Builders of welding lines for car bodies fit dozens of power clamps into each fixture. Many now want cells without compressed air, so they need an electric power clamp, with an arm on each side, that takes the place of a size 63 air clamp on the same mounting and tooling. It must stay locked if power fails, let nothing drop when open, and be released by hand with a common tool. The emergency stop cuts drive power while the position signals stay alive. Weld spatter, dust and splashes are normal.

We are a mid-sized maker with milling, turning, grinding, gear cutting, welding and assembly. Suppliers offer castings, forgings, stampings, sheet work, extrusions, sintered parts, plastic and rubber mouldings, heat treatment, coatings and electronics.

| Item | Target or limit |
|---|---|
| Volume | 2,000 a year |
| Works cost | 700 euros, tools spread over five years |
| Supply | 24 V DC, 216 W peak motor power |
| Clamping torque, both arms | 420 N m |
| Holding torque, locked, rare peaks | 1,750 N m |
| Opening | 105° |
| Time each way | 1.2 s |
| Tooling carried | 2 kg, 95 mm down the arms |
| Duty | one opening and closing every 20 s |
| Length with connectors, arms closed | 450 mm |
| Body width, without arms | 160 mm |
| Mass | 8 kg |
| Protection | IP54 |
| Arms | NAAMS: 22 mm square drive, 22 mm thick, 54 mm apart, 135 mm reach, clamping face offset 25 mm; holes 11 and 8 H7 at 15 mm pitch |
| Mounting, both broad faces | four M10 on 42 × 52 mm with 12 H7 sleeve seats; centre 72.5 mm behind and 34 mm beside the arm axis |
| Cell leads | M12 L-coded power, M12 A-coded 8-pole signals |

## Design

**1. A fixed gear ratio cannot do it**

Turning 105° in 1.2 s is 1.53 rad/s. At 420 N m that would be 640 W, and the supply gives 216 W. A worm or planetary gear on the arm shaft therefore loses. Full torque is needed only when the arms meet the sheet, so I want a ratio that climbs as they close. A knee lever does this, and it locks past dead centre without power.

**2. Sizing the knee**

A screw pushes the knee along a straight line 34 mm from the shaft. A 34 mm link joins the knee to a 35 mm crank.

- Link force: 420 N m / 0.035 m = 12 kN clamping, and 1,750 / 0.035 = 50 kN holding.
- Thrust 3° before dead centre: 12 kN × tan 3° = 0.63 kN, plus friction.
- Stroke for 105°: 79.3 mm.
- Lock: the link stops 2° past centre, where the rollers meet the end of their guide. A load on the arms then pushes the knee harder against that stop.

A 25 mm crank would raise the holding force to 70 kN, or 35 kN on each roller. That is more than the 25 kN needle rows I can fit.

The price is a short working zone. From 3° before centre to centre, the arm tip moves only about 0.2 mm, so the fixture's tooling must be shimmed to bite there.

**3. Keeping 50 kN out of the aluminium**

The knee pushes the track one way and the shaft the other. A 42CrMo4 plate in each half of the head carries both a journal bush and a roller track, so this force closes within steel. The two tracks meet at the seam and are screwed together.

- Two 26 mm rollers take 25 kN each. On 10.9 mm of contact length that is about 2,550 MPa of contact pressure. Hardened steel bears this at rest, and cast aluminium would not.
- The journals see about 26 kN each with the arm load added: 26,000 / (30 × 10) = 87 MPa on the bush.
- The 14 mm crank pin is cut in two planes: 25,000 / 154 mm² = 162 MPa. Its two bushes see 25,000 / (14 × 8) = 223 MPa, which they bear only at rest.

A head all of steel would also work, but it is heavy and slow to mill. Die-cast A380 shells form most of the inner rooms without cutting, which suits 4,000 halves a year and the cost aim.

**4. Shaft and arms**

Shaft and forked crank are one 42CrMo4 forging, so no joint has to carry the torque between them. With the load shared, each square end carries 875 N m, about 400 MPa in torsion. The arms' square holes have R1 corners to spare them from fatigue cracks. Each arm bar is 22 × 30 mm. At its innermost tooling hole, with 7 kN at the outermost one, bending reaches about 255 MPa.

**5. Thrust from a body 50 mm thick**

The motor pack must not stand prouder than the 53 mm mounting pads, so it is 50 mm thick with 45 mm inside. Two 38 × 90 mm brushed motors lie side by side, 52 mm apart, and the 12 mm screw's tail runs back between them with 1 mm a side. One motor of that diameter would need about twice the length, and the clamp would grow to some 490 mm.

- Gears: 17 to 48 teeth, module 0.8, ratio 2.82.
- Rated thrust: 2 × 0.2 N m × 2.82 × 0.85 × 2π / 0.005 m = 1.2 kN. Peak is 1.7 kN.
- Speed: 100 mm/s on a 5 mm lead is 1,200 rpm at the nut and 3,390 rpm at the motors, which idle at 3,600.

A trapezoidal screw is cheaper, but at about 0.6 of the efficiency it gives some 0.7 kN, less than the 0.95 kN that I estimate the knee needs with friction. The ball screw earns its cost. Brushed motors with simple bridge drivers save it elsewhere.

The nut turns in a hub on two 30 × 42 × 7 angular contact bearings, held between the joint plate and a steel adapter plate. The screw is pinned in a fork and cannot turn. The rollers guide the fork.

**6. When power goes**

A ball screw can run backwards, so open arms need a brake. Two kilograms at 98 mm and the arms, 2 kg at about 48 mm, give 2.9 N m. Over the knee's least lever of about 32 mm that is some 90 N at the screw. A 0.15 N m brake on one motor holds 0.15 × 2.82 × 2π / 0.005 = 530 N.

For release by hand, a 3 mm hex key passes through a plugged port into that motor's shaft and slips the brake. Dead centre is 0.7 turn away, full opening 45 turns. An absolute encoder on the other motor still knows the stroke afterwards, so no limit switches are needed.

The power connector brings the motor and logic supplies on separate pins, and the cell can cut one alone. Each motor's driver limits it to 4.5 A.

**7. Closing the pack against spatter**

An extruded housing slides over the motors. Four tie rods run inside it from the joint plate to the end cap's screws. The rods and the cap's spigot stop the 0.5 mm gaskets at 0.4 mm, so tightening cannot crush them. A side cover opens a hatch to the gears for grease. A port in the nose does the same for the knee. Each shaft exit has a lip seal.

The board stands in the end cap with both connectors soldered to it. Motor, encoder and brake leads end in plugs and have loops, so the cap comes 45 mm off while still connected.

**8. Making it at 2,000 a year**

- Shells: die cast with drafted rooms; seam, seats and rear face milled.
- Side plates: laser cut, milled, with induction-hardened and ground flanks.
- Shaft: forged, turned, milled, hardened, ground.
- Arms: laser cut, milled, drilled, broached. Link: laser cut, case hardened, ground.
- Pins and rollers: 100Cr6, turned, hardened, ground.
- Hub, collar, posts and tie rods: turned. Wheel and pinions: turned and hobbed.
- Fork, joint plate, rear frame, end cap and side cover: milled from bar, with no tools to pay off.
- Motor plate, adapter plate and cable bracket: laser cut; the first is then machined, the last bent.
- Housing: 6063 extrusion. Plugs and buffer: injection moulded. Keypad: moulded silicone. Gaskets: die cut.

Bought: motors, brake, encoder, ball screw, bearings, bushes, needles, seals, connectors, key, rings, dowels, spring pins and screws. The bare board comes from an electronics supplier.

**9. Assembly and service**

1. Press the journal bushes into the side plates and bed these in the shells.
2. Key the nut in its hub; put buffer, collar and fork on the screw.
3. Join crank, link, rollers and fork with the two pins.
4. Lay the mechanism in the lower shell, close the upper one, screw the tracks together, fit the seals.
5. Bolt on the adapter plate and joint plate with bearings; fit the wheel and posts.
6. Add the motor plate with motors, pinions, encoder and brake.
7. Fit tie rods, housing, rear frame and side cover.
8. Plug the leads into the board and close the end cap.
9. Fit bracket and arms; teach both end positions.

In service, grease goes in through the nose port and hatch. Removing four screws frees the electronics.

**10. Check against the brief**

- 420 N m: to be tested. With friction I estimate 0.95 kN of thrust, and 1.15 kN when poorly greased, against 1.2 kN rated.
- 1,750 N m: to be tested. The needle rows are rated 25 kN and see 25 kN, so there is no reserve: wider rollers with longer needles must bring one. I expect notches in the aluminium to yield locally; these, the 2.5 mm floors of the steel guides and the crank's 4 mm eye walls must be calculated before release, and thickened where they fail. One arm alone must not take this load: its square would see about 800 MPa. Whether a fixture can load one alone is an open question to the buyer; if so, a 22 mm square is too small.
- 105°: met, collar and buffer stop the screw after the 79.3 mm it needs.
- 1.2 s: to be tested. 76.3 mm at 100 mm/s and 3 mm at 20 mm/s take 0.91 s, plus acceleration.
- 2 kg tooling: held by the brake, 530 N against 90 N; the swing is to be tested.
- 24 V, 216 W: met, 2 × 4.5 A × 24 V; brake and logic add about 4 W.
- Duty and motor heat: to be tested.
- Length: met, 403 of 450 mm with the arms closed. Body width: met, 144 of 160 mm over the cable bracket.
- Mass: 6.8 kg estimated, to be weighed.
- IP54: to be tested, and so is weld spatter on seals, plugs and keypad.
- Arms, mounting and leads: met, with 22 mm squares, arms 54 mm apart with 135 mm reach, M10 on 42 × 52 mm, and M12 plugs, L- and A-coded. The arms clear the body by only 0.5 mm a side, and the shaft seals by 0.4 mm. The shaft's end play takes 0.1 mm of that; the other tolerances have still to be added up.
- Locked without power: met, the link rests 2° past centre. Emergency stop: the separate supplies provide for it; to be tested. Hand release: provided but slow; its torque, about 0.4 N m, is to be tested.
- 2,000 a year: the processes suit it; our machine hours are to be worked out.
- 700 euros: not costed. Cast shells, brushed motors and untooled bar parts serve it, but quotes and hours must be summed before tools are ordered.

design.py (build123d, millimetres) builds the pieces and their assembly, and ends with product, the parts list, where each made piece names the folder of its shop programs. Its other words: bodies: what moves as one, the first standing still; joins: how the copies of a body hold; joints: a tree, each at 0 in the pose drawn; stops: copies that meet at the end of a range; loops: pins that close a linkage; couples: gears, screws, belts and cables; cables: drawn only; order: each copy with the way it comes from, and how far; show: about six seconds of the product at work; stands: false if it is held, hung or bolted down; mounted: what a wall, door or bench holds; part_of: the larger machine; yearly: how many are made in a year; spec: the ratings, loads, sizes and flows of such a product; drives: what moves each axis; tools: tool points with their payload; unit: two parts of one bought reducer or screw. Part 1 of 2:

FILE: design.py
"""Electric toggle power clamp, size 63, 24 V DC, with an arm on each side.

Two motors turn a ball nut. The screw runs forward through it and pushes a knee lever,
which swings the arms shut and locks just past dead centre.
The shaft is the z axis, x runs to the nose, and heights are measured from the seam of the head.
"""

import functools
import math

from build123d import *


# ---------------------------------------------------------------- Standard sizes
PITCH = {2.5: 0.45, 3: 0.5, 4: 0.7, 5: 0.8, 6: 1, 8: 1.25, 10: 1.5}
TAP_DRILL = {3: 2.5, 4: 3.3, 5: 4.2, 6: 5, 8: 6.8, 10: 8.5}
CLEARANCE = {2.5: 2.7, 3: 3.4, 4: 4.5, 5: 5.5, 6: 6.6, 8: 9}
HEAD_D = {2.5: 4.5, 3: 5.5, 4: 7, 5: 8.5, 6: 10, 8: 13}
COUNTERBORE = {3: 6, 4: 7.5, 5: 10, 8: 14}
KEY_AF = {2.5: 2, 3: 2.5, 4: 3, 5: 4, 6: 5, 8: 6}
SINK_M3 = 6.8  # countersink for ISO 10642
DRILL_POINT = 140
EDGE = 0.3  # broken edges
LEAD_IN = 0.5
GRIND = 0.15  # stock a side on faces that are ground

# ---------------------------------------------------------------- Arms, NAAMS 25 offset x 135
SQUARE = 22
ARM_T, ARM_GAP = 22, 54
SEAM = ARM_T + ARM_GAP / 2  # height of the seam above the floor
ARM_HUB_R, ARM_REACH = 27, 135
ARM_OFFSET, ARM_BAR = 25, 30
ARM_BACK = ARM_OFFSET + ARM_BAR
ARM_THROAT_X, ARM_THROAT_R, ARM_STEP_Y = 19, 11, -49
ARM_FLANK_ANGLE, ARM_SHOULDER, ARM_HEEL_Y = 55, (49, -1.5, 20), -12
TOOL_PITCH, TOOL_FIRST, TOOL_SCREW_D, TOOL_DOWEL_D = 15, 10, 11, 8
TOOL_HOLES = [(TOOL_FIRST - ARM_REACH + i * TOOL_PITCH, TOOL_DOWEL_D if i % 2 else TOOL_SCREW_D) for i in range(5)]
ARM_LEAD_IN = 0.8  # at both ends of the square hole
ARM_CORNER_R = 1  # in the corners of the square hole, against fatigue cracks
ARM_SCREW, ARM_SCREW_L, ARM_SCREW_ANGLES = 8, 12, (90, 180)  # set screws on two faces of the square

# ---------------------------------------------------------------- Knee lever
ROD_Y = 34  # screw axis from the shaft
CRANK, LINK = 35, 34
PAST_CENTRE, OPENING = 2, 105
CRANK_PIN = (CRANK, ROD_Y - LINK * math.cos(math.radians(PAST_CENTRE)))


def knee_x(angle):
    """Where the knee stands when the arms are open by this angle."""
    pin = Vector(CRANK_PIN).rotate(Axis.Z, angle)
    along = math.sqrt(LINK**2 - (ROD_Y - pin.Y) ** 2)
    return pin.X + (along if angle == 0 else -along)


KNEE_X = knee_x(0)
STROKE = KNEE_X - knee_x(OPENING)
KNEE_PIN_D, CRANK_PIN_D, PIN_PLAY, PIN_PRESS = 16, 14, 0.04, 0.025  # both pins are pressed in the link
EYE_R, CRANK_W, SLOT_W, LINK_T, LINK_W = 12, 24, 8, 7.8, 23
LINK_EYES = [(0, CRANK_PIN_D - PIN_PRESS), (LINK, KNEE_PIN_D - PIN_PRESS)]
CRANK_PIN_L, CRANK_BUSH_D, CRANK_BUSH_L = CRANK_W - 0.2, 16, (CRANK_W - SLOT_W) / 2  # wrapped bush 14 x 16 x 8 in each cheek
CRANK_HUB_R, CRANK_SLOT_R, CRANK_SLOT_ANGLE, CRANK_SLOT_FILLET = 17, 17.5, 32, 1
JOURNAL_D, SQUARE_CORNER_D, SQUARE_PLAY, SQUARE_FILLET, CENTRE_D = 30, 29, 0.04, 0.5, 4
SEAL_RAMP = 1.5  # the seal's lip climbs this cone onto the journal
NEEDLE_D, NEEDLE_L, NEEDLE_PLAY, END_PLAY = 2, 11.8, 0.03, 0.05  # a full row of 28 needles, DIN 5402, in each roller
ROLLER_D, ROLLER_W, ROLLER_BORE = 26, 11.9, KNEE_PIN_D + 2 * NEEDLE_D + NEEDLE_PLAY
ROLLER_Z = LINK_T / 2 + END_PLAY  # close beside the link, so that the knee pin hardly bends
FORK_R, FORK_W, FORK_SLOT_W = 12.3, 35.4, 2 * (ROLLER_Z + ROLLER_W + END_PLAY)
FORK_L, FORK_SLOT_X, FORK_BORE_L = 30, -13.5, 14
SPIGOT_D, SPIGOT_L, CROSS_PIN_D, CROSS_PIN_L, CROSS_PIN_AT = 8, 12, 3, 24, 7
JOURNAL_BUSH_D, JOURNAL_BUSH_L, SEAL_D, SEAL_W = 34, 10, 37, 4  # wrapped bush 30 x 34 x 10, seal G 30 x 37 x 4
WASHER_OD, WASHER_T = 40, 0.5  # its rim stays behind the flank that the roller runs on

# ---------------------------------------------------------------- Side plates: they tie the rollers' track to the journal
SIDE_PLATE_OUTLINE = [(-56, 16.5, 5), (-37, 16.5, 6), (-16, -23, 16), (13, -23, 14), (23, -7, 6), (53, -7, 6), (53, 58.5, 14), (3, 58.5, 6), (-8, 49, 6), (-56, 49, 5)]
THRUST_Z, GUIDE_Z, SIDE_PLATE_H = 12.6, 18, 20.5  # face beside the crank, floor of the guide, back
TRACK_Y, GUIDE_PLAY, GUIDE_R, GUIDE_FILLET = ROD_Y + ROLLER_D / 2, 0.1, 10, 1
TRACK_X = 14  # from here to the nose the track comes down to the seam; the crank's eye passes it by 2
STOP_X = KNEE_X + (ROLLER_D - PIN_PLAY) / 2  # the end of the guide stops the rollers past dead centre
TRACK_SCREWS, TRACK_SCREW, TRACK_SEAT_D, TRACK_SEAT_Z = [(19, 52.5), (44, 51)], 5, 9, 18
GREASE_WAY_D = 8
RUN_OUT = (-66, -33, 69)  # the rooms are open to the rear and to both sides
BOND_SIDE, BOND_BACK = 0.05, 0.1  # epoxy between plate and shell
SEAT_Z, SEAL_Z = SIDE_PLATE_H + BOND_BACK, THRUST_Z + JOURNAL_BUSH_L
SHELL_BORE = JOURNAL_BUSH_D + 2 * BOND_SIDE

# ---------------------------------------------------------------- Head
HEAD_REAR, NOSE_X = -156, 56
BASE_H, PAD_H, NOSE_H = 25, 26.5, 23
BASE_EDGE_R, NOSE_EDGE_R = 2, 3.5
DRAFT, CORE_DRAFT, CAST_STOCK, CAST_R = 1, 2, 0.5, 0.6
HEAD_OUTLINE = [  # x, y, corner radius
    (-165, -22.5, 0), (-146, -22.5, 10), (-108, -13.5, 20),
    (-92.5, -13.5, 1.5), (-92, -19.5, 3), (-83, -19.5, 3), (-82, -13.5, 2),  # key rib of the front mount
    (-44, -13.5, 2), (-37, -25, 8), (-14, -30.5, 40), (NOSE_X, -30.5, 26), (NOSE_X, 61.5, 17),
    (-22, 61.5, 8), (-27, 79, 4.5), (-37, 79, 4.5), (-42, 73, 2),
    (-79, 73, 2), (-82, 79, 3), (-89, 79, 3), (-93, 70.5, 3), (-107, 68, 10), (-146, 85, 10), (-165, 85, 0),
]
PAD_SIDE_VIEW = [(-110, 21), (-103, 28), (-42, 28), (-40.5, 24.8), (-36, 23), (-32, 18)]  # x, z
MOUNT_X, MOUNT_PITCH_X, MOUNT_PITCH_Y = -72.5, 42, 52
MOUNT_HOLES = [(MOUNT_X + i * MOUNT_PITCH_X / 2, ROD_Y + j * MOUNT_PITCH_Y / 2) for i in (-1, 1) for j in (-1, 1)]
MOUNT_M, MOUNT_THREAD_L = 10, 22
SLEEVE_D, SLEEVE_DEPTH = 12, 6  # 12 H7 for the centring sleeves of the fixture, which locate the clamp and take the shear
RELIEF, RELIEF_W, CROSS_RELIEF_X, CROSS_RELIEF_W = 0.7, 33, -70, 10
FIELD, FIELD_H = (-71, ROD_Y, 42, 22), 0.4  # x, y, length, width
NOSE_FIELD = (26, 31, 28, 26)
PAD_RING, PAD_RING_D, PAD_RING_BORE = (-95, 26), 5, 3
BOSS_D = 48  # under the arm's hub
# Shell screws: x, y, thread, the shell that takes the head
SHELL_SCREWS = [(-143, 1, 8, 1), (-15, 55, 5, 1), (30, -21, 5, 1), (-143, 67, 8, -1), (-32, -17, 5, -1)]
SHELL_SCREW_L, SCREW_SEAT_Z, SHELL_THREAD_L, SHELL_DRILL_L = 30, 16.5, 15.5, 18.5
SHELL_CORED_L = {5: 16.5, 8: 21.5}  # cored depth of the tapped holes
SHELL_DOWELS, SHELL_DOWEL_D, SHELL_DOWEL_L = [(-87.5, -14.2), (-48.5, 68.3)], 5, 16
# Cored rooms: floor height and corners
SHELL_ROOMS = [
    (21.5, [(-165, 9.5, 0), (-134, 9.5, 7), (-134, -3, 7), (-138, -8, 3), (-138, -16.5, 2), (-103.5, -9, 2), (-103.5, 13, 2), (-107, 16, 2), (-107, 52, 2), (-103.5, 55, 2), (-103.5, 64, 2),
            (-139, 78, 1.6), (-134, 70, 7), (-134, 58.5, 7), (-165, 58.5, 0)]),
    (22.5, [(-101, 16.5, 2), (-53, 16.5, 2), (-53, 51.5, 2), (-101, 51.5, 2)]),
    (22.5, [(-101, -9.5, 2), (-59.5, -9.5, 2), (-59.5, 14, 2), (-85.5, 14, 2), (-85.5, 0, 8), (-101, 0, 2)]),
    (18.5, [(-64, -9, 2), (-46, -9, 2), (-46, 2.5, 1.6), (-51, 0, 4), (-64, 0, 2)]),
    (22.5, [(-85.5, 54, 2), (-59.5, 54, 2), (-59.5, 64, 5), (-54, 69.5, 1.6), (-82, 69.5, 3), (-86, 75, 1.6), (-90, 68, 2), (-85.5, 63, 5)]),
    (17.5, [(-47.5, 51.8, 1.6), (-36, 51.8, 2), (-36, 70, 2), (-41, 69, 2), (-44, 66, 2), (-43.5, 57, 5)]),
    (14, [(-40, 51.8, 2), (-21, 51.8, 2), (-21, 58, 2), (-28.5, 61, 5), (-30, 75.5, 2.5), (-36, 75.5, 2.5), (-40, 70, 3)]),
    (17.5, [(-42.5, -10.5, 2), (-34, -10.5, 2), (-38, 14, 2), (-46, 14, 1.6), (-43.5, 10.5, 4)]),
    (14, [(-9, 45, 2), (8, 45, 2), (8, 57.5, 2), (-9, 57.5, 2)]),
    (17, [(10, -4, 2), (17, -25.5, 2), (23.5, -25.5, 2), (23.5, -14.5, 5), (37, -14.5, 5), (37, -27, 1.8), (52, -12, 12), (52, 2, 2)]),
    (17.5, [(-153, -18.5, 2), (-135, -15.5, 1.6), (-135, -7.5, 1.6), (-147.5, -7.5, 3), (-153, -2.5, 1.6)]),
    (17.5, [(-153, 70, 1.6), (-147.5, 75, 3), (-140, 75, 1.6), (-140, 78.9, 1.6), (-146, 81.5, 3), (-153, 81.5, 2)]),
    *[(14, [(-153.5, y, 1.6), (-149.5, y, 1.6), (-149.5, y + 16, 1.6), (-153.5, y + 16, 1.6)]) for y in (-9.5, 61.5)],
    (14.5, [(-40, 20, 2), (-40, -10.5, 2), (-26.5, -10.5, 5), (-26.5, -23, 1.6), (-12, -25.5, 20), (23.5, -25.5, 2), (23.5, 20, 2)]),
    (SEAT_Z - CAST_STOCK, SIDE_PLATE_OUTLINE),
]
BOLT_BOSS_D, REAR_CORE_L = 9.4, (12, 6)  # bosses of the pack bolts; cored depth of bolt and dowel holes
POCKET_R = 4.5
BULKHEAD_X0, BULKHEAD_X1, BULKHEAD_W, BULKHEAD_Z = -106.5, -101.5, 36, 15  # seat of the support bush
PORT_D, PORT_WALL = 6, 3  # grease port in the nose, and port for the release key in the end cap
PLUG_D, PLUG_HEAD_H, PLUG_L, PLUG_WALL, PLUG_BARB, PLUG_SQUEEZE = 14, 1.5, 6, 1.2, 0.35, 0.2
SEAT_PLAY = 0.03

# ---------------------------------------------------------------- Ball screw and gears
SCREW_D, SCREW_LEAD, SCREW_L = 12, 5, 180
NUT_D, NUT_L, KEY_W, KEY_L, KEY_DEPTH, KEY_AT = 24, 28, 4, 12, 2.5, 19
BUSH_D, BUSH_FLANGE_D, BUSH_FLANGE_T, BUSH_L, BUSH_BEAD = 20, 25, 4.4, 12, 0.6
BUSH_BORE = SCREW_D + 2  # clear of the thread
RING_T, GROOVE_W, HUB_GROOVE_D = 1.2, 1.3, 25.2  # DIN 472 24
COLLAR_D, COLLAR_W, COLLAR_SLIT, COLLAR_SCREW_R, COLLAR_SEAT = 24, 10, 1, 9, 3.5
COLLAR_NOSE_D, COLLAR_L = 16, 24
BEARING_D, BEARING_OD, BEARING_W, BEARING_LIP_D = 30, 42, 7, 38  # 71806
HUB_D, HUB_L, HUB_FLOOR, HUB_BORE, HUB_PILOT = 34, 40.5, 9, 13.5, 2
HUB_KEYWAY_R, HUB_KEYWAY_L = 13.6, 19
WHEEL_SCREW_R, WHEEL_SEAT = 10.5, 3.2
MODULE, WHEEL_TEETH, PINION_TEETH, BACKLASH = 0.8, 48, 17, 0.05
WHEEL_W, WHEEL_RING, WHEEL_RECESS, WHEEL_BORE = 8, 3, 2.2, 13.4
PINION_W, PINION_HUB_D, PINION_HUB_L, PINION_PIN_D, PINION_PIN_L = 9, 11, 7, 2, 10
MOTOR_OFFSET = MODULE * (WHEEL_TEETH + PINION_TEETH) / 2
MOTOR_Y = (ROD_Y - MOTOR_OFFSET, ROD_Y + MOTOR_OFFSET)
MOTOR_D, MOTOR_L, MOTOR_PILOT_D, MOTOR_PCD, MOTOR_REAR_PCD = 38, 90, 16, 25, 20
MOTOR_SHAFT_D, MOTOR_SHAFT_L, MOTOR_TAIL_L, MOTOR_FLAT = 6, 23, 11, 0.5
PINION_BORE = MOTOR_SHAFT_D + 0.01
ENCODER_D, ENCODER_L, BRAKE_D, BRAKE_L = 26, 12, 32, 16
# Release without power: a 3 mm hex key goes through cap, board and brake into the second motor's shaft. 0.4 N m slips the brake and unlocks the knee
RELEASE_Y, RELEASE_AF, RELEASE_DEPTH, RELEASE_WAY_D = MOTOR_Y[1], 3, 4, 7

# ---------------------------------------------------------------- Motor pack; outlines are y, z, corner radius of the upper half
ADAPTER_T, PLATE_T, HOUSING_L, FRAME_L, CAP_L = 4, 12, 121, 21, 18
PACK_GASKET_T, SEAM_GAP = 0.5, 0.4  # the tie rods and the cap's spigot stop the squeeze at a fifth
PLATE_FRONT = HEAD_REAR - ADAPTER_T
PLATE_REAR = PLATE_FRONT - PLATE_T
HOUSING_REAR = PLATE_REAR - SEAM_GAP - HOUSING_L
FRAME_REAR = HOUSING_REAR - SEAM_GAP - FRAME_L
CAP_REAR = FRAME_REAR - SEAM_GAP - CAP_L
PACK_NEAR, PACK_FAR, PACK_H, REBATE_Y, REBATE_Z = -21, 99, 25, -10, 12.5
WALL, FAR_WALL = 2.5, 4
RIB_Y, RIB_Z = 91, 15.5  # two ribs inside the far wall keep the cover's screw holes blind
ADAPTER_HALF = [(101, PACK_H, 4), (-22, PACK_H, 3)]
PLATE_HALF = [(PACK_FAR, PACK_H, 2), (-22, PACK_H, 3)]
HOUSING_HALF = [(PACK_FAR, PACK_H, 2), (REBATE_Y, PACK_H, 2), (REBATE_Y, REBATE_Z, 4.5), (PACK_NEAR, REBATE_Z, 2)]
ROOM_NEAR, ROOM_FAR, ROOM_H = REBATE_Y + WALL, PACK_FAR - FAR_WALL, PACK_H - WALL
ROOM_HALF = [(ROOM_FAR, RIB_Z, 1.5), (RIB_Y, RIB_Z, 1.5), (RIB_Y, ROOM_H, 1.5), (ROOM_NEAR, ROOM_H, 1.5), (ROOM_NEAR, REBATE_Z - WALL, 7), (PACK_NEAR + WALL, REBATE_Z - WALL, 1.5)]
CAP_FAR = 92
CAP_HALF = [(CAP_FAR, PACK_H, 2), (REBATE_Y, PACK_H, 2), (REBATE_Y, 17, 3.5), (-14, 14, 2.5), (-14, 5, 3.5), (PACK_NEAR, 5, 2)]
SPIGOT_PLAY, CAP_PLAY, PLATE_SPIGOT, REAR_SPIGOT = 0.5, 0.2, 4, 2  # play a side in the extrusion, and in the milled frame
FIT_NEAR, FIT_FAR, FIT_H = ROOM_NEAR + SPIGOT_PLAY, ROOM_FAR - SPIGOT_PLAY, ROOM_H - SPIGOT_PLAY
PLATE_SPIGOT_HALF = [(FIT_FAR, 4.5, 2), (86.5, 4.5, 4.5), (86.5, FIT_H, 2), (FIT_NEAR, FIT_H, 2)]
FRAME_SPIGOT_HALF = [(RIB_Y - SPIGOT_PLAY, FIT_H, 2), (FIT_NEAR, FIT_H, 2)]
FRAME_RECESS_HALF = [(CAP_FAR - WALL, ROOM_H, 3.5), (ROOM_NEAR, ROOM_H, 3.5)]
FRAME_RECESS_DEPTH = REAR_SPIGOT - SEAM_GAP
CAP_SPIGOT_HALF = [(CAP_FAR - WALL - CAP_PLAY, ROOM_H - CAP_PLAY, 3.5), (ROOM_NEAR + CAP_PLAY, ROOM_H - CAP_PLAY, 3.5)]
WINDOW_HALF = [(87.5, 15.3, 4.5), (70, 15.3, 4), (64, 20.5, 4.5), (4, 20.5, 4.5), (-5.5, 11, 4.5)]
CAP_WELL_HALF = [(87, 11.5, 4), (55, 11.5, 3), (52, 20, 3.5), (18, 20, 3.5), (15, 11.5, 3), (-5, 11.5, 4)]
CAP_FLOOR, CAP_WELL = PORT_WALL, 6
CONNECTORS_Y, CONNECTOR_THREAD, CONNECTOR_HOLE = {"Power": 37, "Signal": 78}, 12, 12.2  # M12 x 1 plugs, soldered to the board
POWER_PIN_PITCH, POWER_PIN_HOLE = 4, 1.4
DIMPLES, DIMPLE_D, DIMPLE_DEPTH = [(-306, 79), (-299, 38)], 3, 1  # x, y on top of the rear frame
TIE_HOLES = [(ROD_Y + i * 38, j * 19) for i in (-1, 1) for j in (-1, 1)]
TIE_D, TIE_STUD_L, TIE_CROSS_HOLE, TIE_SEAT, TIE_SCREW_L = 6, 6, (2.5, 20), 5, 45
TIE_L = HOUSING_L + 2 * SEAM_GAP - PLATE_SPIGOT - REAR_SPIGOT
TIE_SEAL = (4.5, 7, 1)  # bonded seal under each head
TIE_THREAD_L, TIE_DRILL_L, STUD_THREAD_L, STUD_DRILL_L = 9, 11, 7.1, 8.2
STUD_RELIEF = (3, 1.2)
NEAR_BOLT, FAR_BOLT, PACK_BOLT = (-15.5, 18.5), (79, 19), (92, 14)  # M6: y, z above and below the seam
BOLT_THREAD_L, BOLT_DRILL_L = 11.5, 13.5
PACK_DOWELS, PACK_DOWEL_D, PACK_DOWEL_L = {1: (66, 19), -1: (2, -19)}, 4, 16
PACK_DOWEL_DEPTH = (PACK_DOWEL_L - ADAPTER_T) / 2 + 0.5
NOTCH_W, NOTCH_DEPTH = 11, 6.5
SCALLOP = (92.5, 9, 5, 1.5)  # y, width, length, depth
SIDE_POCKETS_Z, SIDE_POCKET, SIDE_POCKET_X = (-12, -7, 7, 12), (6, 4, 2), -164.5  # length, height, depth
POSTS = [(y, j * z) for y, z in ((19.5, 18.7), (82, 11.5)) for j in (-1, 1)]
POST_D, POST_L, POST_SPIGOT_D, POST_SPIGOT_L, POST_BORE = 6.5, 18, 5, 1.5, 3.2
POST_THREAD_L, POST_DRILL_L = 7.5, 9.5
MOTOR_PLATE_HALF = [  # it fills the housing, and keeps the gears' grease from brake and board
    (FIT_FAR, RIB_Z - SPIGOT_PLAY, 1.5), (RIB_Y - SPIGOT_PLAY, RIB_Z - SPIGOT_PLAY, 2), (RIB_Y - SPIGOT_PLAY, FIT_H, 1.5),
    (75.5, FIT_H, 1), (75.5, 15.5, 3), (68.5, 15.5, 3), (68.5, FIT_H, 1), (-0.5, FIT_H, 1), (-0.5, 15.5, 3), (FIT_NEAR, 15.5, 1), (-9.5, 9.5, 3), (-18, 9.5, 1.5)]
MOTOR_PLATE_T, MOTOR_PLATE_BORE = 6, 13.5
HUB_X = PLATE_FRONT - 2 * BEARING_W - HUB_PILOT
WHEEL_X = PLATE_FRONT - 2 * BEARING_W - WHEEL_RING - WHEEL_W
PINION_X = WHEEL_X - (PINION_W - WHEEL_W) / 2 - PINION_HUB_L
PINION_PIN_X = PINION_X + PINION_HUB_L / 2
POST_X = PLATE_REAR - PLATE_SPIGOT - POST_L
MOTOR_X = POST_X - MOTOR_PLATE_T

COVER_X, COVER_L, COVER_H, COVER_T, COVER_R = -203, 70, 48, 9, 3
COVER_FLOOR, COVER_SEAT, COVER_EDGE = 2.5, 2.8, 1
COVER_THREAD_L, COVER_DRILL_L = 5, 6
COVER_SCREWS = [(i * 27, j * 18.5) for i in (-1, 1) for j in (-1, 1)]
HATCH = (17, 0, 14, 26)  # middle, length, height of the opening through which the gears are greased
COVER_HOLLOW = (0, 0, 52, 26)  # and the opening of its gasket
GASKET_T, COVER_FOOT_D, COVER_FOOT_H = 1.5, 6, 1.2  # a foot at each screw stands on the housing, which squeezes the gasket by a fifth
GASKET_HOLE = COVER_FOOT_D + 0.5
BRACKET_T, BRACKET_R, BRACKET_Y = 3, 2.4, 102.5
BRACKET_L, BRACKET_FOOT, BRACKET_FLANGE = 34, 17, 10.5
BRACKET_LOW, BRACKET_NECK, BRACKET_TOP, BRACKET_EAR = -8.5, 7, 13, (10, 15)
BRACKET_SCREW_Y, BRACKET_SLOT = 91, (19, -3.5, 7, 3)  # foot and cable tie slot
BRACKET_THREAD_L, BRACKET_DRILL_L = 10.2, 11.5

# ---------------------------------------------------------------- Control board
BOARD_T, BOARD_GAP = 1.6, 0.6
BOARD_X = CAP_REAR + CAP_FLOOR + CAP_WELL + BOARD_T  # the face toward the motors
BOARD_HOLES, BOARD_HOLE_D = [(y, j * 15.5) for y in (10, 60) for j in (-1, 1)], 3.2
BOARD_THREAD_L, BOARD_DRILL_L = 5.5, 7
SOCKETS = {  # y, z, turn, poles, pitch
    "Motor 1": (34, 12.5, 90, 2, 3.96),
    "Motor 2": (34, -12.5, 90, 2, 3.96),
    "Encoder": (23, 16, 0, 4, 2),
    "Brake": (50, -16, 0, 2, 2),
}
SOCKET_SIZES = {3.96: (3.9, 8.5, 16.5), 2: (3.9, 4.5, 8)}  # JST VH, PH: end room, width, mated height
SOCKET_PIN_HOLE = 1.7
KEYPAD_Y, KEYPAD, KEYPAD_PORT, KEYPAD_WALL, KEYPAD_SUNK = 11, (26, 20), (20, 14), 1.5, 1
KEYPAD_SQUEEZE, KEYPAD_SKIRT = 1, 2  # cap and board squeeze the skirt by a seventh; it is drawn as moulded
KEYS, KEY_D, KEY_H, KEY_STEM_D = [(-4.5, 2.5), (4.5, 2.5)], 5, 0.6, 2.5
SWITCH_H, KEY_GAP = 1.9, 0.6


# ================================================================ Helpers
UP = (Align.CENTER, Align.CENTER, Align.MIN)
DOWN = (Align.CENTER, Align.CENTER, Align.MAX)


def outline(corners):
    """A face through corners (x, y, radius)."""
    with BuildSketch() as flat:
        Polygon(*[c[:2] for c in corners], align=None)
        for x, y, radius in corners:
            if radius:
                fillet(flat.vertices().sort_by_distance((x, y, 0))[0], radius)
    face = flat.face()
    return face if face.normal_at().Z > 0 else -face


def symmetric(half):
    return outline(half + [(x, -y, r) for x, y, r in reversed(half)])


def panel(x, y, length, width, radius):
    return outline([(x + i * length / 2, y + j * width / 2, radius) for i, j in ((-1, -1), (1, -1), (1, 1), (-1, 1))])


def section(*points):
    """Half the section of a turned piece, through (diameter, z)."""
    return Face(Wire.make_polygon([(d / 2, 0, z) for d, z in points]))


def ring_section(bore, d, length, edge=EDGE):
    inside = [(bore + 2 * edge, length), (bore, length - edge), (bore, edge), (bore + 2 * edge, 0)] if bore else [(0, length), (0, 0)]
    return section((d - 2 * edge, 0), (d, edge), (d, length - edge), (d - 2 * edge, length), *inside)


def drafted(face, z0, z1, angle, radius=0):
    """A prism that narrows from z0 to z1, where its edges are rounded."""
    with BuildPart() as prism:
        extrude(Pos(0, 0, z0) * face, z1 - z0, dir=(0, 0, 1))
        draft(prism.faces().sort_by(Axis.Z)[1:-1], Plane.XY.offset(z0), angle)
        if radius:
            fillet(prism.faces().sort_by(Axis.Z)[-1].edges(), radius)
    return prism.part


def pocket(face, depth, radius):
    """A milled room that rises from z = 0, with the cutter's radius round its floor."""
    with BuildPart() as room:
        extrude(face, depth, dir=(0, 0, 1))
        fillet(room.faces().sort_by(Axis.Z)[-1].edges(), radius)
    return room.part


def cone(x, y, d, z0, z1, angle=CORE_DRAFT, tip=CAST_R):
    """A boss or core pin that narrows from z0 to z1, where it is rounded."""
    high = abs(z1 - z0)
    base = Plane((x, y, z0), z_dir=(0, 0, z1 - z0))
    solid = Solid.make_cone(d / 2, d / 2 - high * math.tan(math.radians(angle)), high, base)
    return solid.fillet(tip, solid.edges().filter_by(GeomType.CIRCLE).sort_by(SortBy.RADIUS)[:1]) if tip else solid


class Drilled(BasePartObject):
    """A hole down from each location, in steps (diameter, depth), ending in the drill's point."""

    def __init__(self, *steps, sink=0, point=True):
        points, top = [(0, 0)], 0
        for d, depth in steps:
            points += [(sink, 0), (d, (d - sink) / 2)] if sink and not top else [(d, -top)]
            points.append((d, -depth))
            top = depth
        points.append((0, -top - point * d / 2 / math.tan(math.radians(DRILL_POINT / 2))))
        super().__init__(Solid.revolve(section(*points), 360, Axis.Z), mode=Mode.SUBTRACT)


def facing(origin, normal):
    return Plane(origin, z_dir=normal).location


def gear_outline(teeth):
    """Involute teeth of 20 degrees, the first one on +x."""
    pitch_r, pressure = MODULE * teeth / 2, math.radians(20)
    base_r, root_r, tip_r = pitch_r * math.cos(pressure), pitch_r - 1.25 * MODULE, pitch_r + MODULE

    def flank(r, tooth, side):
        roll = math.acos(min(base_r / r, 1))
        half = (math.pi * MODULE / 2 - BACKLASH) / (2 * pitch_r) + math.tan(pressure) - pressure - math.tan(roll) + roll
        return Vector(r, 0).rotate(Axis.Z, tooth * 360 / teeth + side * math.degrees(half))

    start_r, edges = max(base_r, root_r), []
    for k in range(teeth):
        for side in (-1, 1):
            edges.append(Edge.make_three_point_arc(*[flank(r, k, side) for r in (start_r, (start_r + tip_r) / 2, tip_r)]))
            if start_r > root_r:
                edges.append(Edge.make_line(flank(root_r, k, side), flank(start_r, k, side)))
        edges += [Edge.make_line(flank(tip_r, k, -1), flank(tip_r, k, 1)), Edge.make_line(flank(root_r, k, 1), flank(root_r, k + 1, -1))]
    return Face(Wire.combine(edges)[0])


# ================================================================ Head
def head_zone(edge_r, height, side_view):
    """The head's outline at one thickness, kept where the side view (x, z) says."""
    ends = [(side_view[-1][0], -CAST_STOCK), (side_view[0][0], -CAST_STOCK)]
    keep = Solid.extrude(Face(Wire.make_polygon([(x, -50, z) for x, z in side_view + ends])), (0, 150, 0))
    return drafted(outline(HEAD_OUTLINE), -CAST_STOCK, height, DRAFT, edge_r) & keep


@functools.cache
def shell_skin(side):
    """The outside of a shell as cast, with its stock; side 1 is the upper one, -1 the lower before it is mirrored."""
    top, above = PAD_H + CAST_STOCK, PAD_H + 2
    with BuildPart() as skin:
        add(head_zone(BASE_EDGE_R, top, PAD_SIDE_VIEW))
        with BuildSketch(Plane.XY.offset(PAD_H - RELIEF)):  # the relief between the four mounting pads
            with Locations((MOUNT_X, ROD_Y)):
                Rectangle(2 * MOUNT_PITCH_X, RELIEF_W)
            with Locations((CROSS_RELIEF_X, ROD_Y)):
                Rectangle(CROSS_RELIEF_W, 3 * MOUNT_PITCH_Y)
        extrude(amount=3, mode=Mode.SUBTRACT)
        extrude(Pos(0, 0, PAD_H - RELIEF) * panel(*FIELD, 2), FIELD_H)
        with BuildSketch(Plane.XY.offset(PAD_H - RELIEF)):
            with Locations(PAD_RING):
                Circle(PAD_RING_D / 2)
                Circle(PAD_RING_BORE / 2, mode=Mode.SUBTRACT)
        extrude(amount=FIELD_H)
        add(head_zone(BASE_EDGE_R, BASE_H, [(HEAD_REAR - 4, above), (MOUNT_HOLES[0][0] - 5, above)]))
        add(head_zone(NOSE_EDGE_R, NOSE_H, [(MOUNT_HOLES[-1][0], above), (NOSE_X + 4, above)]))
        split(bisect_by=Plane((HEAD_REAR - 2 * CAST_STOCK, 0, 0), z_dir=(1, 0, -math.tan(math.radians(DRAFT)))))
        add(cone(0, 0, BOSS_D, NOSE_H - 1, top, 10, 0))
        fillet([edge for edge in skin.edges().filter_by(GeomType.CIRCLE) if (edge.arc_center - Vector(0, 0, NOSE_H)).length < 0.01], 1)
        extrude(Pos(0, 0, NOSE_H) * panel(*NOSE_FIELD, 2), FIELD_H)
        for x, y, m, head in SHELL_SCREWS:
            if head == side:
                add(cone(x, y, COUNTERBORE[m] - CAST_STOCK, top, SCREW_SEAT_Z + CAST_STOCK), mode=Mode.SUBTRACT)
    return skin.part


@functools.cache
def shell_core(side):
    """The rooms and cored holes of a shell."""
    low, above = -CAST_STOCK - 1, PAD_H + 2
    with BuildPart() as core:
        for floor, corners in SHELL_ROOMS:
            add(drafted(outline(corners), low, floor, CORE_DRAFT, CAST_R))
        for y, z in (NEAR_BOLT, FAR_BOLT):
            with Locations(facing((HEAD_REAR + BOLT_THREAD_L + 1, y, z), (-1, 0, 0))):
                Sphere(BOLT_BOSS_D / 2, arc_size2=0, align=DOWN, mode=Mode.SUBTRACT)
                Cylinder(BOLT_BOSS_D / 2, BOLT_THREAD_L, align=UP, mode=Mode.SUBTRACT)
        add(cone(0, 0, JOURNAL_BUSH_D - CAST_STOCK, SEAT_Z - 2, above, 1.5))
        for x, y in MOUNT_HOLES:
            add(cone(x, y, TAP_DRILL[MOUNT_M] - CAST_STOCK, low, above, 1.5))
        for x, y, m, head in SHELL_SCREWS:
            add(cone(x, y, TAP_DRILL[m] - CAST_STOCK, low, SCREW_SEAT_Z - 3 if head == side else SHELL_CORED_L[m]))
        for x, y in SHELL_DOWELS:
            add(cone(x, y, SHELL_DOWEL_D - CAST_STOCK, low, SHELL_DRILL_L))
    return core.part


def shell_pockets():
    """The milled pockets of a shell: outline and depth from the seam."""
    reach = 3 * POCKET_R
    with BuildSketch() as seat:
        add(outline(SIDE_PLATE_OUTLINE))
        offset(amount=BOND_SIDE)
    return {
        "side plate": (seat.face(), SEAT_Z),
        "bead": (panel(BULKHEAD_X0 - reach / 2, ROD_Y, reach, BULKHEAD_W, POCKET_R), BULKHEAD_Z),
        "flange": (panel(BULKHEAD_X1 + reach / 2, ROD_Y, reach, BULKHEAD_W - 2, POCKET_R), BULKHEAD_Z),
    }


def shell(side):
    with BuildPart() as half:
        add(shell_skin(side))
        add(shell_core(side), mode=Mode.SUBTRACT)
        split(bisect_by=Plane.XY)
        split(bisect_by=Plane.XY.offset(PAD_H), keep=Keep.BOTTOM)
        split(bisect_by=Plane.YZ.offset(HEAD_REAR))
        with Locations((0, 0, PAD_H)):  # seats of seal and bush
            Drilled((SEAL_D, PAD_H - SEAL_Z), (SHELL_BORE, PAD_H), sink=SEAL_D + 2 * LEAD_IN, point=False)
        for face, depth in shell_pockets().values():
            extrude(face, depth, dir=(0, 0, 1), mode=Mode.SUBTRACT)
        for x, d in (((BULKHEAD_X0 + BULKHEAD_X1) / 2, BUSH_D), (NOSE_X, PORT_D)):  # half round seats
            with Locations((x, ROD_Y, 0)):
                Cylinder(d / 2, 16, rotation=(0, 90, 0), mode=Mode.SUBTRACT)
        with Locations(*[(x, y, PAD_H) for x, y in MOUNT_HOLES]):  # side mount, M10
            Drilled((SLEEVE_D, SLEEVE_DEPTH), (MOUNT_M, MOUNT_THREAD_L), (TAP_DRILL[MOUNT_M], PAD_H), sink=SLEEVE_D + 2 * EDGE)
        if side < 0:
            with Locations(*[(x, y, PAD_H) for x, y in TRACK_SCREWS]):
                Drilled((TRACK_SEAT_D, PAD_H - SEAT_Z), point=False)
        for x, y, m, head in SHELL_SCREWS:
            if head == side:
                with Locations((x, y, PAD_H)):
                    Drilled((COUNTERBORE[m], PAD_H - SCREW_SEAT_Z), (CLEARANCE[m], PAD_H))
            else:
                with Locations(facing((x, y, 0), (0, 0, -1))):
                    Drilled((m, SHELL_THREAD_L), (TAP_DRILL[m], SHELL_DRILL_L))
        with Locations(*[facing((x, y, 0), (0, 0, -1)) for x, y in SHELL_DOWELS]):
            Drilled((SHELL_DOWEL_D, SHELL_DOWEL_L / 2 + 0.5), (SHELL_DOWEL_D - 0.2, SHELL_DOWEL_L / 2 + 1.5), sink=SHELL_DOWEL_D + 2 * EDGE)
        with Locations(*[facing((HEAD_REAR, y, z), (-1, 0, 0)) for y, z in (NEAR_BOLT, FAR_BOLT)]):
            Drilled((6, BOLT_THREAD_L), (TAP_DRILL[6], BOLT_DRILL_L))
        y, z = PACK_DOWELS[side]
        with Locations(facing((HEAD_REAR, y, abs(z)), (-1, 0, 0))):
            Drilled((PACK_DOWEL_D, PACK_DOWEL_DEPTH), (PACK_DOWEL_D - 0.2, PACK_DOWEL_DEPTH + 0.7))
        if side < 0:
            mirror(about=Plane.XY, mode=Mode.REPLACE)
    return half.part


def make_upper_shell():
    return shell(1)


def make_lower_shell():
    return shell(-1)


def side_plate_rooms(stock=0):
    """The room of the crank and the guide of a roller: outline and depth from the seam; stock stays on the guide's flanks."""
    left, near, far = RUN_OUT
    track, rail = TRACK_Y - stock, TRACK_Y - ROLLER_D - GUIDE_PLAY + stock
    return {
        "room of the crank": (outline([(left, near, 0), (STOP_X, near, 0), (STOP_X, track, GUIDE_R), (TRACK_X, track, GUIDE_FILLET), (TRACK_X, far, 0), (left, far, 0)]), THRUST_Z),
        "guide": (outline([(left, rail, 0), (STOP_X, rail, GUIDE_R), (STOP_X, track, GUIDE_R), (left, track, 0)]), GUIDE_Z),
    }


def side_plate(side):
    """It carries a journal and guides a roller on hardened flanks. The two tracks meet at the seam and are screwed together."""
    with BuildPart() as plate:
        extrude(outline(SIDE_PLATE_OUTLINE), SIDE_PLATE_H, dir=(0, 0, 1))
        chamfer(plate.faces().sort_by(Axis.Z)[-1].edges(), EDGE)
        for face, depth in side_plate_rooms().values():
            add(pocket(face, depth, GUIDE_FILLET), mode=Mode.SUBTRACT)
        with Locations((0, 0, SIDE_PLATE_H)):
            Drilled((JOURNAL_BUSH_D, SIDE_PLATE_H), sink=JOURNAL_BUSH_D + 2 * EDGE)
        with Locations((STOP_X, ROD_Y, 0)):
            Cylinder(GREASE_WAY_D / 2, 2 * GREASE_WAY_D, rotation=(0, 90, 0), mode=Mode.SUBTRACT)
        if side > 0:
            with Locations(*[facing((x, y, 0), (0, 0, -1)) for x, y in TRACK_SCREWS]):
                Drilled((TRACK_SCREW, SHELL_THREAD_L), (TAP_DRILL[TRACK_SCREW], SHELL_DRILL_L))
        else:
            with Locations(*[(x, y, SIDE_PLATE_H) for x, y in TRACK_SCREWS]):
                Drilled((TRACK_SEAT_D, SIDE_PLATE_H - TRACK_SEAT_Z), (CLEARANCE[TRACK_SCREW], SIDE_PLATE_H))
            mirror(about=Plane.XY, mode=Mode.REPLACE)
    return plate.part


def make_upper_side_plate():
    return side_plate(1)


def make_lower_side_plate():
    return side_plate(-1)


def arm_outline():
    flank = Vector(ARM_HUB_R, 0).rotate(Axis.Z, ARM_FLANK_ANGLE)
    with BuildSketch() as flat:
        Circle(ARM_HUB_R)
        add(outline([(0, 0, 0), (0, -ARM_HUB_R, 0), (ARM_THROAT_X, -ARM_HUB_R, ARM_THROAT_R), (ARM_THROAT_X, ARM_STEP_Y, 0), (ARM_OFFSET, ARM_STEP_Y, 0),
                     (ARM_OFFSET, -ARM_REACH, 0), (ARM_BACK, -ARM_REACH, 0), (ARM_BACK, ARM_HEEL_Y, 0), ARM_SHOULDER, (flank.X, flank.Y, 0)]))
    return flat.face()


def square_mouth(wider=0):
    """The square hole, or its lead-in where that is so much wider."""
    return panel(0, 0, SQUARE + 2 * wider, SQUARE + 2 * wider, ARM_CORNER_R + wider)


def make_arm():
    with BuildPart() as arm:
        extrude(arm_outline(), ARM_T, dir=(0, 0, 1))
        extrude(square_mouth(), ARM_T, dir=(0, 0, 1), mode=Mode.SUBTRACT)
        for z, way in ((0, 1), (ARM_T, -1)):
            mouth = [Pos(0, 0, z + way * depth) * square_mouth(ARM_LEAD_IN - depth) for depth in (0, ARM_LEAD_IN)]
            loft(mouth, ruled=True, mode=Mode.SUBTRACT)
        for y, d in TOOL_HOLES:  # NAAMS tooling holes: clearance for M10, dowels 8 H7
            with Locations(facing((ARM_BACK, y, ARM_T / 2), (1, 0, 0))):
                Drilled((d, ARM_BAR), sink=d + 2 * LEAD_IN)
        for angle in ARM_SCREW_ANGLES:
            with Locations(Rot(0, 0, angle) * facing((ARM_HUB_R, 0, ARM_T / 2), (1, 0, 0))):
                Drilled((ARM_SCREW, ARM_HUB_R))
    return arm.part


def crank_outline():
    flank = math.degrees(math.acos((CRANK_HUB_R - EYE_R) / CRANK))
    hub, eye = Vector(CRANK_HUB_R, 0).rotate(Axis.Z, flank), Vector(EYE_R, 0).rotate(Axis.Z, flank) + Vector(CRANK, 0)
    with BuildSketch() as flat:
        with BuildLine():
            ThreePointArc(hub, (-CRANK_HUB_R, 0), (hub.X, -hub.Y))
            Line((hub.X, -hub.Y), (eye.X, -eye.Y))
            ThreePointArc((eye.X, -eye.Y), (CRANK + EYE_R, 0), eye)
            Line(eye, hub)
        make_face()
    return flat.face()


def make_output_shaft():
    """Shaft and forked crank in one forging."""
    shoulder = ARM_GAP / 2
    end = [(JOURNAL_D, shoulder - SEAL_RAMP), (SQUARE_CORNER_D, shoulder), (SQUARE_CORNER_D, SEAM - LEAD_IN),
           (SQUARE_CORNER_D - 2 * LEAD_IN, SEAM), (CENTRE_D, SEAM), (0, SEAM - CENTRE_D / 2 / math.tan(math.radians(30)))]
    with BuildPart() as shaft:
        revolve(section(*end, *[(d, -z) for d, z in reversed(end)]), Axis.Z)
        for angle in (0, 90):  # the flats of both squares
            with BuildSketch(Plane.XZ.rotated((0, 0, angle))):
                with GridLocations(SQUARE - SQUARE_PLAY + JOURNAL_D, 2 * shoulder + JOURNAL_D, 2, 2):
                    RectangleRounded(JOURNAL_D, JOURNAL_D, SQUARE_FILLET)
            extrude(amount=JOURNAL_D, both=True, mode=Mode.SUBTRACT)
        extrude(crank_outline(), CRANK_W / 2, both=True)
        with BuildSketch(Plane.XZ.rotated((0, 0, CRANK_SLOT_ANGLE))):  # slot for the link
            with Locations((CRANK_SLOT_R + CRANK / 2, 0)):
                RectangleRounded(CRANK, SLOT_W, CRANK_SLOT_FILLET)
        extrude(amount=2 * CRANK, both=True, mode=Mode.SUBTRACT)
        with Locations(CRANK_PIN):
            Hole(CRANK_BUSH_D / 2)
    return shaft.part


def make_link():
    with BuildPart() as link:
        with BuildSketch():
            with Locations((LINK / 2, 0)):
                SlotCenterToCenter(LINK, LINK_W)
        extrude(amount=LINK_T / 2, both=True)
        for x, bore in LINK_EYES:
            with Locations((x, 0)):
                Hole(bore / 2)
            chamfer(link.edges(Select.LAST).filter_by(GeomType.CIRCLE), EDGE)
    return link.part


def pin(d, length, edge=LEAD_IN):
    with BuildPart() as part:
        revolve(ring_section(0, d, length, edge), Axis.Z)
    return part.part


def ring(bore, d, length, edge=EDGE):
    with BuildPart() as part:
        revolve(ring_section(bore, d, length, edge), Axis.Z)
    return part.part


def make_crank_pin():
    return pin(CRANK_PIN_D, CRANK_PIN_L)


def make_knee_pin():
    return pin(KNEE_PIN_D, FORK_W)


def make_roller():
    """Its bore is the needles' outer race."""
    d = ROLLER_D - PIN_PLAY
    with BuildPart() as roller:
        revolve(section((d - 2 * LEAD_IN, 0), (d, LEAD_IN), (d, ROLLER_W - LEAD_IN), (d - 2 * LEAD_IN, ROLLER_W), (ROLLER_BORE, ROLLER_W), (ROLLER_BORE, 0)), Axis.Z)
    return roller.part


def fork_outline():
    with BuildSketch() as flat:
        Circle(FORK_R)
        Rectangle(FORK_L, 2 * FORK_R, align=(Align.MAX, Align.CENTER))
    return flat.face()


def make_fork():
    """Its cheeks stand outside the link and both rollers."""
    with BuildPart() as fork:
        extrude(fork_outline(), FORK_W / 2, both=True)
        with Locations((FORK_SLOT_X, 0)):
            Box(FORK_L, FORK_L, FORK_SLOT_W, align=(Align.MIN, Align.CENTER, Align.CENTER), mode=Mode.SUBTRACT)
        with Locations((0, 0, FORK_W / 2)):
            Drilled((KNEE_PIN_D + PIN_PLAY, FORK_W), sink=KNEE_PIN_D + PIN_PLAY + 2 * EDGE)
        with Locations(facing((-FORK_L, 0, 0), (-1, 0, 0))):
            Drilled((SPIGOT_D, FORK_BORE_L - 1), (SPIGOT_D - 0.2, FORK_BORE_L), sink=SPIGOT_D + 2 * LEAD_IN)
        with Locations(facing((CROSS_PIN_AT - FORK_L, FORK_R, 0), (0, 1, 0))):
            Hole(CROSS_PIN_D / 2)
    return fork.part


def make_nose_plug():
    """Its stem is tight in the port, and its barb springs out behind the wall."""
    stem, barb, hollow = PORT_D + PLUG_SQUEEZE, PORT_D + 2 * PLUG_BARB, PORT_D - 2 * PLUG_WALL
    with BuildPart() as plug:
        revolve(section((0, PLUG_HEAD_H), (PLUG_D - 3, PLUG_HEAD_H), (PLUG_D - 0.1, 0.7), (PLUG_D, 0), (stem, 0), (stem, -PORT_WALL), (barb, -PORT_WALL - PLUG_BARB),
                        (PORT_D - 0.6, -PLUG_L), (hollow, -PLUG_L), (hollow - 0.2, 0), (0, 0)), Axis.Z)
        fillet(plug.edges().filter_by(GeomType.CIRCLE).filter_by_position(Axis.Z, 0, 0).sort_by(SortBy.RADIUS)[:1], 0.4)
    return plug.part


def make_support_bush():
    """Its flange cushions the open end of the stroke; the screw passes without touching."""
    wall, bead = BUSH_FLANGE_T + BULKHEAD_X1 - BULKHEAD_X0, BUSH_D + 2 * BUSH_BEAD
    with BuildPart() as bush:
        revolve(section((BUSH_FLANGE_D - 2 * LEAD_IN, 0), (BUSH_FLANGE_D, BUSH_FLANGE_T), (BUSH_D, BUSH_FLANGE_T), (BUSH_D, wall), (bead, wall + BUSH_BEAD),
                        (BUSH_D - 2 * LEAD_IN, BUSH_L), (BUSH_BORE + LEAD_IN, BUSH_L), (BUSH_BORE, 0)), Axis.Z)
    return bush.part


def collar_profile():
    return [(COLLAR_NOSE_D - 2 * EDGE, COLLAR_L), (COLLAR_NOSE_D, COLLAR_L - EDGE), (COLLAR_NOSE_D, COLLAR_W), (COLLAR_D - 2 * EDGE, COLLAR_W),
            (COLLAR_D, COLLAR_W - EDGE), (COLLAR_D, EDGE), (COLLAR_D - 2 * EDGE, 0)]


def make_stop_collar():
    """Clamped on the screw, it meets the support bush at full opening; its nose bears on the fork, so the drive can't shift it."""
    with BuildPart() as collar:
        revolve(section(*collar_profile(), (SCREW_D + 2 * EDGE, 0), (SCREW_D, EDGE), (SCREW_D, COLLAR_L - EDGE), (SCREW_D + 2 * EDGE, COLLAR_L)), Axis.Z)
        with Locations(facing((COLLAR_SCREW_R, COLLAR_D / 2, COLLAR_W / 2), (0, 1, 0))):
            Drilled((COUNTERBORE[3], COLLAR_D / 2 - COLLAR_SEAT), (CLEARANCE[3], COLLAR_D / 2), (3, COLLAR_D))
        Box(COLLAR_D, COLLAR_SLIT, 3 * COLLAR_L, align=(Align.MIN, Align.CENTER, Align.CENTER), mode=Mode.SUBTRACT)
    return collar.part


# ================================================================ Drive; its pieces lie along their own z
def hub_profile():
    seat = HUB_PILOT + 2 * BEARING_W
    return [(BEARING_D - 2 * LEAD_IN, 0), (BEARING_D, LEAD_IN), (BEARING_D, seat), (HUB_D, seat), (HUB_D, HUB_L - EDGE), (HUB_D - 2 * EDGE, HUB_L)]


def make_nut_hub():
    groove, bore = HUB_FLOOR + NUT_L, NUT_D + SEAT_PLAY
    with BuildPart() as hub:
        revolve(section(*hub_profile(), (bore + 2 * LEAD_IN, HUB_L), (bore, HUB_L - LEAD_IN), (bore, groove + GROOVE_W), (HUB_GROOVE_D, groove + GROOVE_W),
                        (HUB_GROOVE_D, groove), (bore, groove), (bore, HUB_FLOOR), (HUB_BORE, HUB_FLOOR), (HUB_BORE, 0)), Axis.Z)
        with BuildSketch(Plane.XY.offset(HUB_L)):
            SlotCenterPoint((HUB_KEYWAY_R / 2, 0), (HUB_KEYWAY_R, 0), KEY_W + SEAT_PLAY)
        extrude(amount=-HUB_KEYWAY_L, mode=Mode.SUBTRACT)
        with Locations(*[facing((i * WHEEL_SCREW_R, 0, 0), (0, 0, -1)) for i in (-1, 1)]):
            Drilled((3, HUB_FLOOR - 3), (TAP_DRILL[3], HUB_FLOOR - 1.5))
    return hub.part


def make_gear_wheel():
    with BuildPart() as wheel:
        extrude(gear_outline(WHEEL_TEETH), WHEEL_W, dir=(0, 0, 1))
        with BuildSketch(Plane.XY.offset(WHEEL_W)):
            Circle(HUB_D / 2)
        extrude(amount=WHEEL_RING)
        with Locations((0, 0, WHEEL_W + WHEEL_RING)):  # pilot on the hub; the ring round it clamps the bearings
            Drilled((BEARING_D + SEAT_PLAY, WHEEL_RECESS), (WHEEL_BORE, WHEEL_W + WHEEL_RING), sink=BEARING_D + SEAT_PLAY + 2 * EDGE)
        with Locations(*[facing((i * WHEEL_SCREW_R, 0, 0), (0, 0, -1)) for i in (-1, 1)]):
            Drilled((COUNTERBORE[3], WHEEL_SEAT), (CLEARANCE[3], WHEEL_W + WHEEL_RING))
    return wheel.part


def make_pinion():
    with BuildPart() as pinion:
        revolve(section((0, 0), (PINION_HUB_D - 2 * EDGE, 0), (PINION_HUB_D, EDGE), (PINION_HUB_D, PINION_HUB_L), (0, PINION_HUB_L)), Axis.Z)
        extrude(Pos(0, 0, PINION_HUB_L) * gear_outline(PINION_TEETH), PINION_W, dir=(0, 0, 1))
        with Locations(facing((0, 0, 0), (0, 0, -1))):
            Drilled((PINION_BORE, PINION_HUB_L + PINION_W), sink=PINION_BORE + 2 * EDGE)
        with Locations(facing((0, 0, PINION_HUB_L / 2), (1, 0, 0))):
            Hole(PINION_PIN_D / 2)
    return pinion.part

def post_profile():
    d, end = POST_SPIGOT_D - SEAT_PLAY, POST_SPIGOT_L - 0.2
    return [(d - 0.4, POST_L + end), (d, POST_L + end - 0.2), (d, POST_L), (POST_D, POST_L), (POST_D, 0), (d, 0), (d, 0.2 - end), (d - 0.4, -end)]


def make_post():
    with BuildPart() as post:
        profile = post_profile()
        revolve(section(*profile, (POST_BORE, profile[-1][1]), (POST_BORE, profile[0][1])), Axis.Z)
    return post.part


def make_tie_rod():
    """Its stud goes into the joint plate, a screw through the end cap into its other end."""
    relief_d, relief_l = STUD_RELIEF
    with BuildPart() as rod:
        revolve(section((0, 0), (TIE_D, 0), (TIE_D, TIE_L), (relief_d, TIE_L), (relief_d, TIE_L + relief_l), (4, TIE_L + relief_l),
                        (4, TIE_L + TIE_STUD_L - LEAD_IN), (4 - 2 * LEAD_IN, TIE_L + TIE_STUD_L), (0, TIE_L + TIE_STUD_L)), Axis.Z)
        with Locations(facing((0, 0, 0), (0, 0, -1))):
            Drilled((4, TIE_THREAD_L), (TAP_DRILL[4], TIE_DRILL_L))
        with Locations(facing((0, 0, TIE_CROSS_HOLE[1]), (1, 0, 0))):  # for a tommy bar
            Hole(TIE_CROSS_HOLE[0] / 2)
    return rod.part


MOTOR_SCREWS = [(y + i * MOTOR_PCD / 2, j * MOTOR_PCD / 2) for y in MOTOR_Y for i, j in ((1, 0), (0, 1), (-1, 0), (0, -1))]


def make_motor_plate():
    with BuildPart() as plate:
        extrude(symmetric(MOTOR_PLATE_HALF), MOTOR_PLATE_T)
        with Locations(Plane.XY.offset(MOTOR_PLATE_T)):
            with Locations(*[(y, 0) for y in MOTOR_Y]):
                Hole((MOTOR_PILOT_D + 0.02) / 2)
            with Locations((ROD_Y, 0)):
                Hole(MOTOR_PLATE_BORE / 2)
            with Locations(*MOTOR_SCREWS):
                Drilled((CLEARANCE[3], MOTOR_PLATE_T), sink=SINK_M3)
            with Locations(*POSTS):
                Drilled((POST_SPIGOT_D, POST_SPIGOT_L), (CLEARANCE[3], MOTOR_PLATE_T))
    return plate.part


def pair(y, z):
    return [(y, z), (y, -z)]


ADAPTER_HOLES = [*[(at, CLEARANCE[6]) for bolt in (NEAR_BOLT, FAR_BOLT, PACK_BOLT) for at in pair(*bolt)],
                 *[(at, PACK_DOWEL_D + 0.3) for at in PACK_DOWELS.values()], ((BRACKET_SCREW_Y, 0), CLEARANCE[4]), ((ROD_Y, 0), BEARING_LIP_D)]


def make_adapter_plate():
    """Lies between head and motor pack and holds the nut's bearings in."""
    with BuildPart() as plate:
        extrude(symmetric(ADAPTER_HALF), ADAPTER_T)
        for at, d in ADAPTER_HOLES:
            with Locations(at):
                Hole(d / 2)
    return plate.part


def notch_outline(side):
    """Room in the joint plate for the head of a far bolt, open to the broad face."""
    y, z = FAR_BOLT
    with BuildSketch() as flat:
        SlotCenterPoint((y, side * PACK_H), (y, side * z), NOTCH_W)
    return flat.face()


def make_joint_plate():
    """z = 0 is the face that the housing stands on."""
    scallop_y, scallop_w, scallop_l, scallop_depth = SCALLOP
    length, height, depth = SIDE_POCKET
    with BuildPart() as plate:
        extrude(symmetric(PLATE_HALF), PLATE_T)
        extrude(symmetric(PLATE_SPIGOT_HALF), -PLATE_SPIGOT)
        chamfer(plate.faces().sort_by(Axis.Z)[0].edges(), EDGE)
        with Locations(Plane.XY.offset(PLATE_T)):
            with Locations((ROD_Y, 0)):  # seat of the bearing pair
                Drilled((BEARING_OD, 2 * BEARING_W), (BEARING_LIP_D, PLATE_T + PLATE_SPIGOT), sink=BEARING_OD + 2 * LEAD_IN)
            with Locations(*pair(*NEAR_BOLT)):
                Hole(CLEARANCE[6] / 2)
            with Locations(*pair(*PACK_BOLT)):
                Hole(6 / 2)
            with Locations((BRACKET_SCREW_Y, 0)):
                Drilled((4, BRACKET_THREAD_L), (TAP_DRILL[4], BRACKET_DRILL_L))
            with Locations(*PACK_DOWELS.values()):
                Drilled((PACK_DOWEL_D, PACK_DOWEL_DEPTH), (PACK_DOWEL_D - 0.2, PACK_DOWEL_DEPTH + 0.7))
        with Locations(*[facing((*at, -PLATE_SPIGOT), (0, 0, -1)) for at in TIE_HOLES]):
            Drilled((4, STUD_THREAD_L), (TAP_DRILL[4], STUD_DRILL_L))
        with Locations(*[facing((*at, -PLATE_SPIGOT), (0, 0, -1)) for at in POSTS]):
            Drilled((POST_SPIGOT_D, POST_SPIGOT_L), (3, POST_THREAD_L), (TAP_DRILL[3], POST_DRILL_L))
        for side in (-1, 1):
            extrude(Pos(0, 0, PLATE_T) * notch_outline(side), NOTCH_DEPTH, dir=(0, 0, -1), mode=Mode.SUBTRACT)
            with Locations((scallop_y, side * PACK_H, PLATE_T)):
                Box(scallop_w, 2 * scallop_depth, 2 * scallop_l, mode=Mode.SUBTRACT)
        with BuildSketch(Plane.YZ.offset(PLATE_HALF[-1][0])):
            with Locations(*[(z, SIDE_POCKET_X - PLATE_REAR) for z in SIDE_POCKETS_Z]):
                RectangleRounded(height, length, 1.1)
        extrude(amount=depth, mode=Mode.SUBTRACT)
    return plate.part


def on_cover(x, z):
    """A place on the side cover, in the housing's coordinates."""
    return PACK_FAR, z, COVER_X + x - HOUSING_REAR


def make_motor_housing():
    with BuildPart() as housing:
        extrude(symmetric(HOUSING_HALF), HOUSING_L)
        extrude(symmetric(ROOM_HALF), HOUSING_L, mode=Mode.SUBTRACT)
        with BuildSketch(Plane(on_cover(*HATCH[:2]), x_dir=(0, 0, 1), z_dir=(1, 0, 0))):  # hatch to the gears
            RectangleRounded(*HATCH[2:], POCKET_R)
        extrude(amount=-FAR_WALL, mode=Mode.SUBTRACT)
        with Locations(*[facing(on_cover(*at), (1, 0, 0)) for at in COVER_SCREWS]):
            Drilled((3, COVER_THREAD_L), (TAP_DRILL[3], COVER_DRILL_L))
    return housing.part


def make_rear_frame():
    with BuildPart() as frame:
        extrude(symmetric(HOUSING_HALF), FRAME_L)
        extrude(Pos(0, 0, FRAME_L) * symmetric(FRAME_SPIGOT_HALF), REAR_SPIGOT)
        chamfer(frame.faces().sort_by(Axis.Z)[-1].edges(), EDGE)
        extrude(symmetric(FRAME_RECESS_HALF), FRAME_RECESS_DEPTH, mode=Mode.SUBTRACT)
        extrude(symmetric(WINDOW_HALF), FRAME_L + REAR_SPIGOT, mode=Mode.SUBTRACT)
        with Locations(*TIE_HOLES):
            Hole(CLEARANCE[4] / 2)
        with Locations(*[facing((y, PACK_H, x - FRAME_REAR), (0, 1, 0)) for x, y in DIMPLES]):
            Drilled((DIMPLE_D, DIMPLE_DEPTH))
    return frame.part
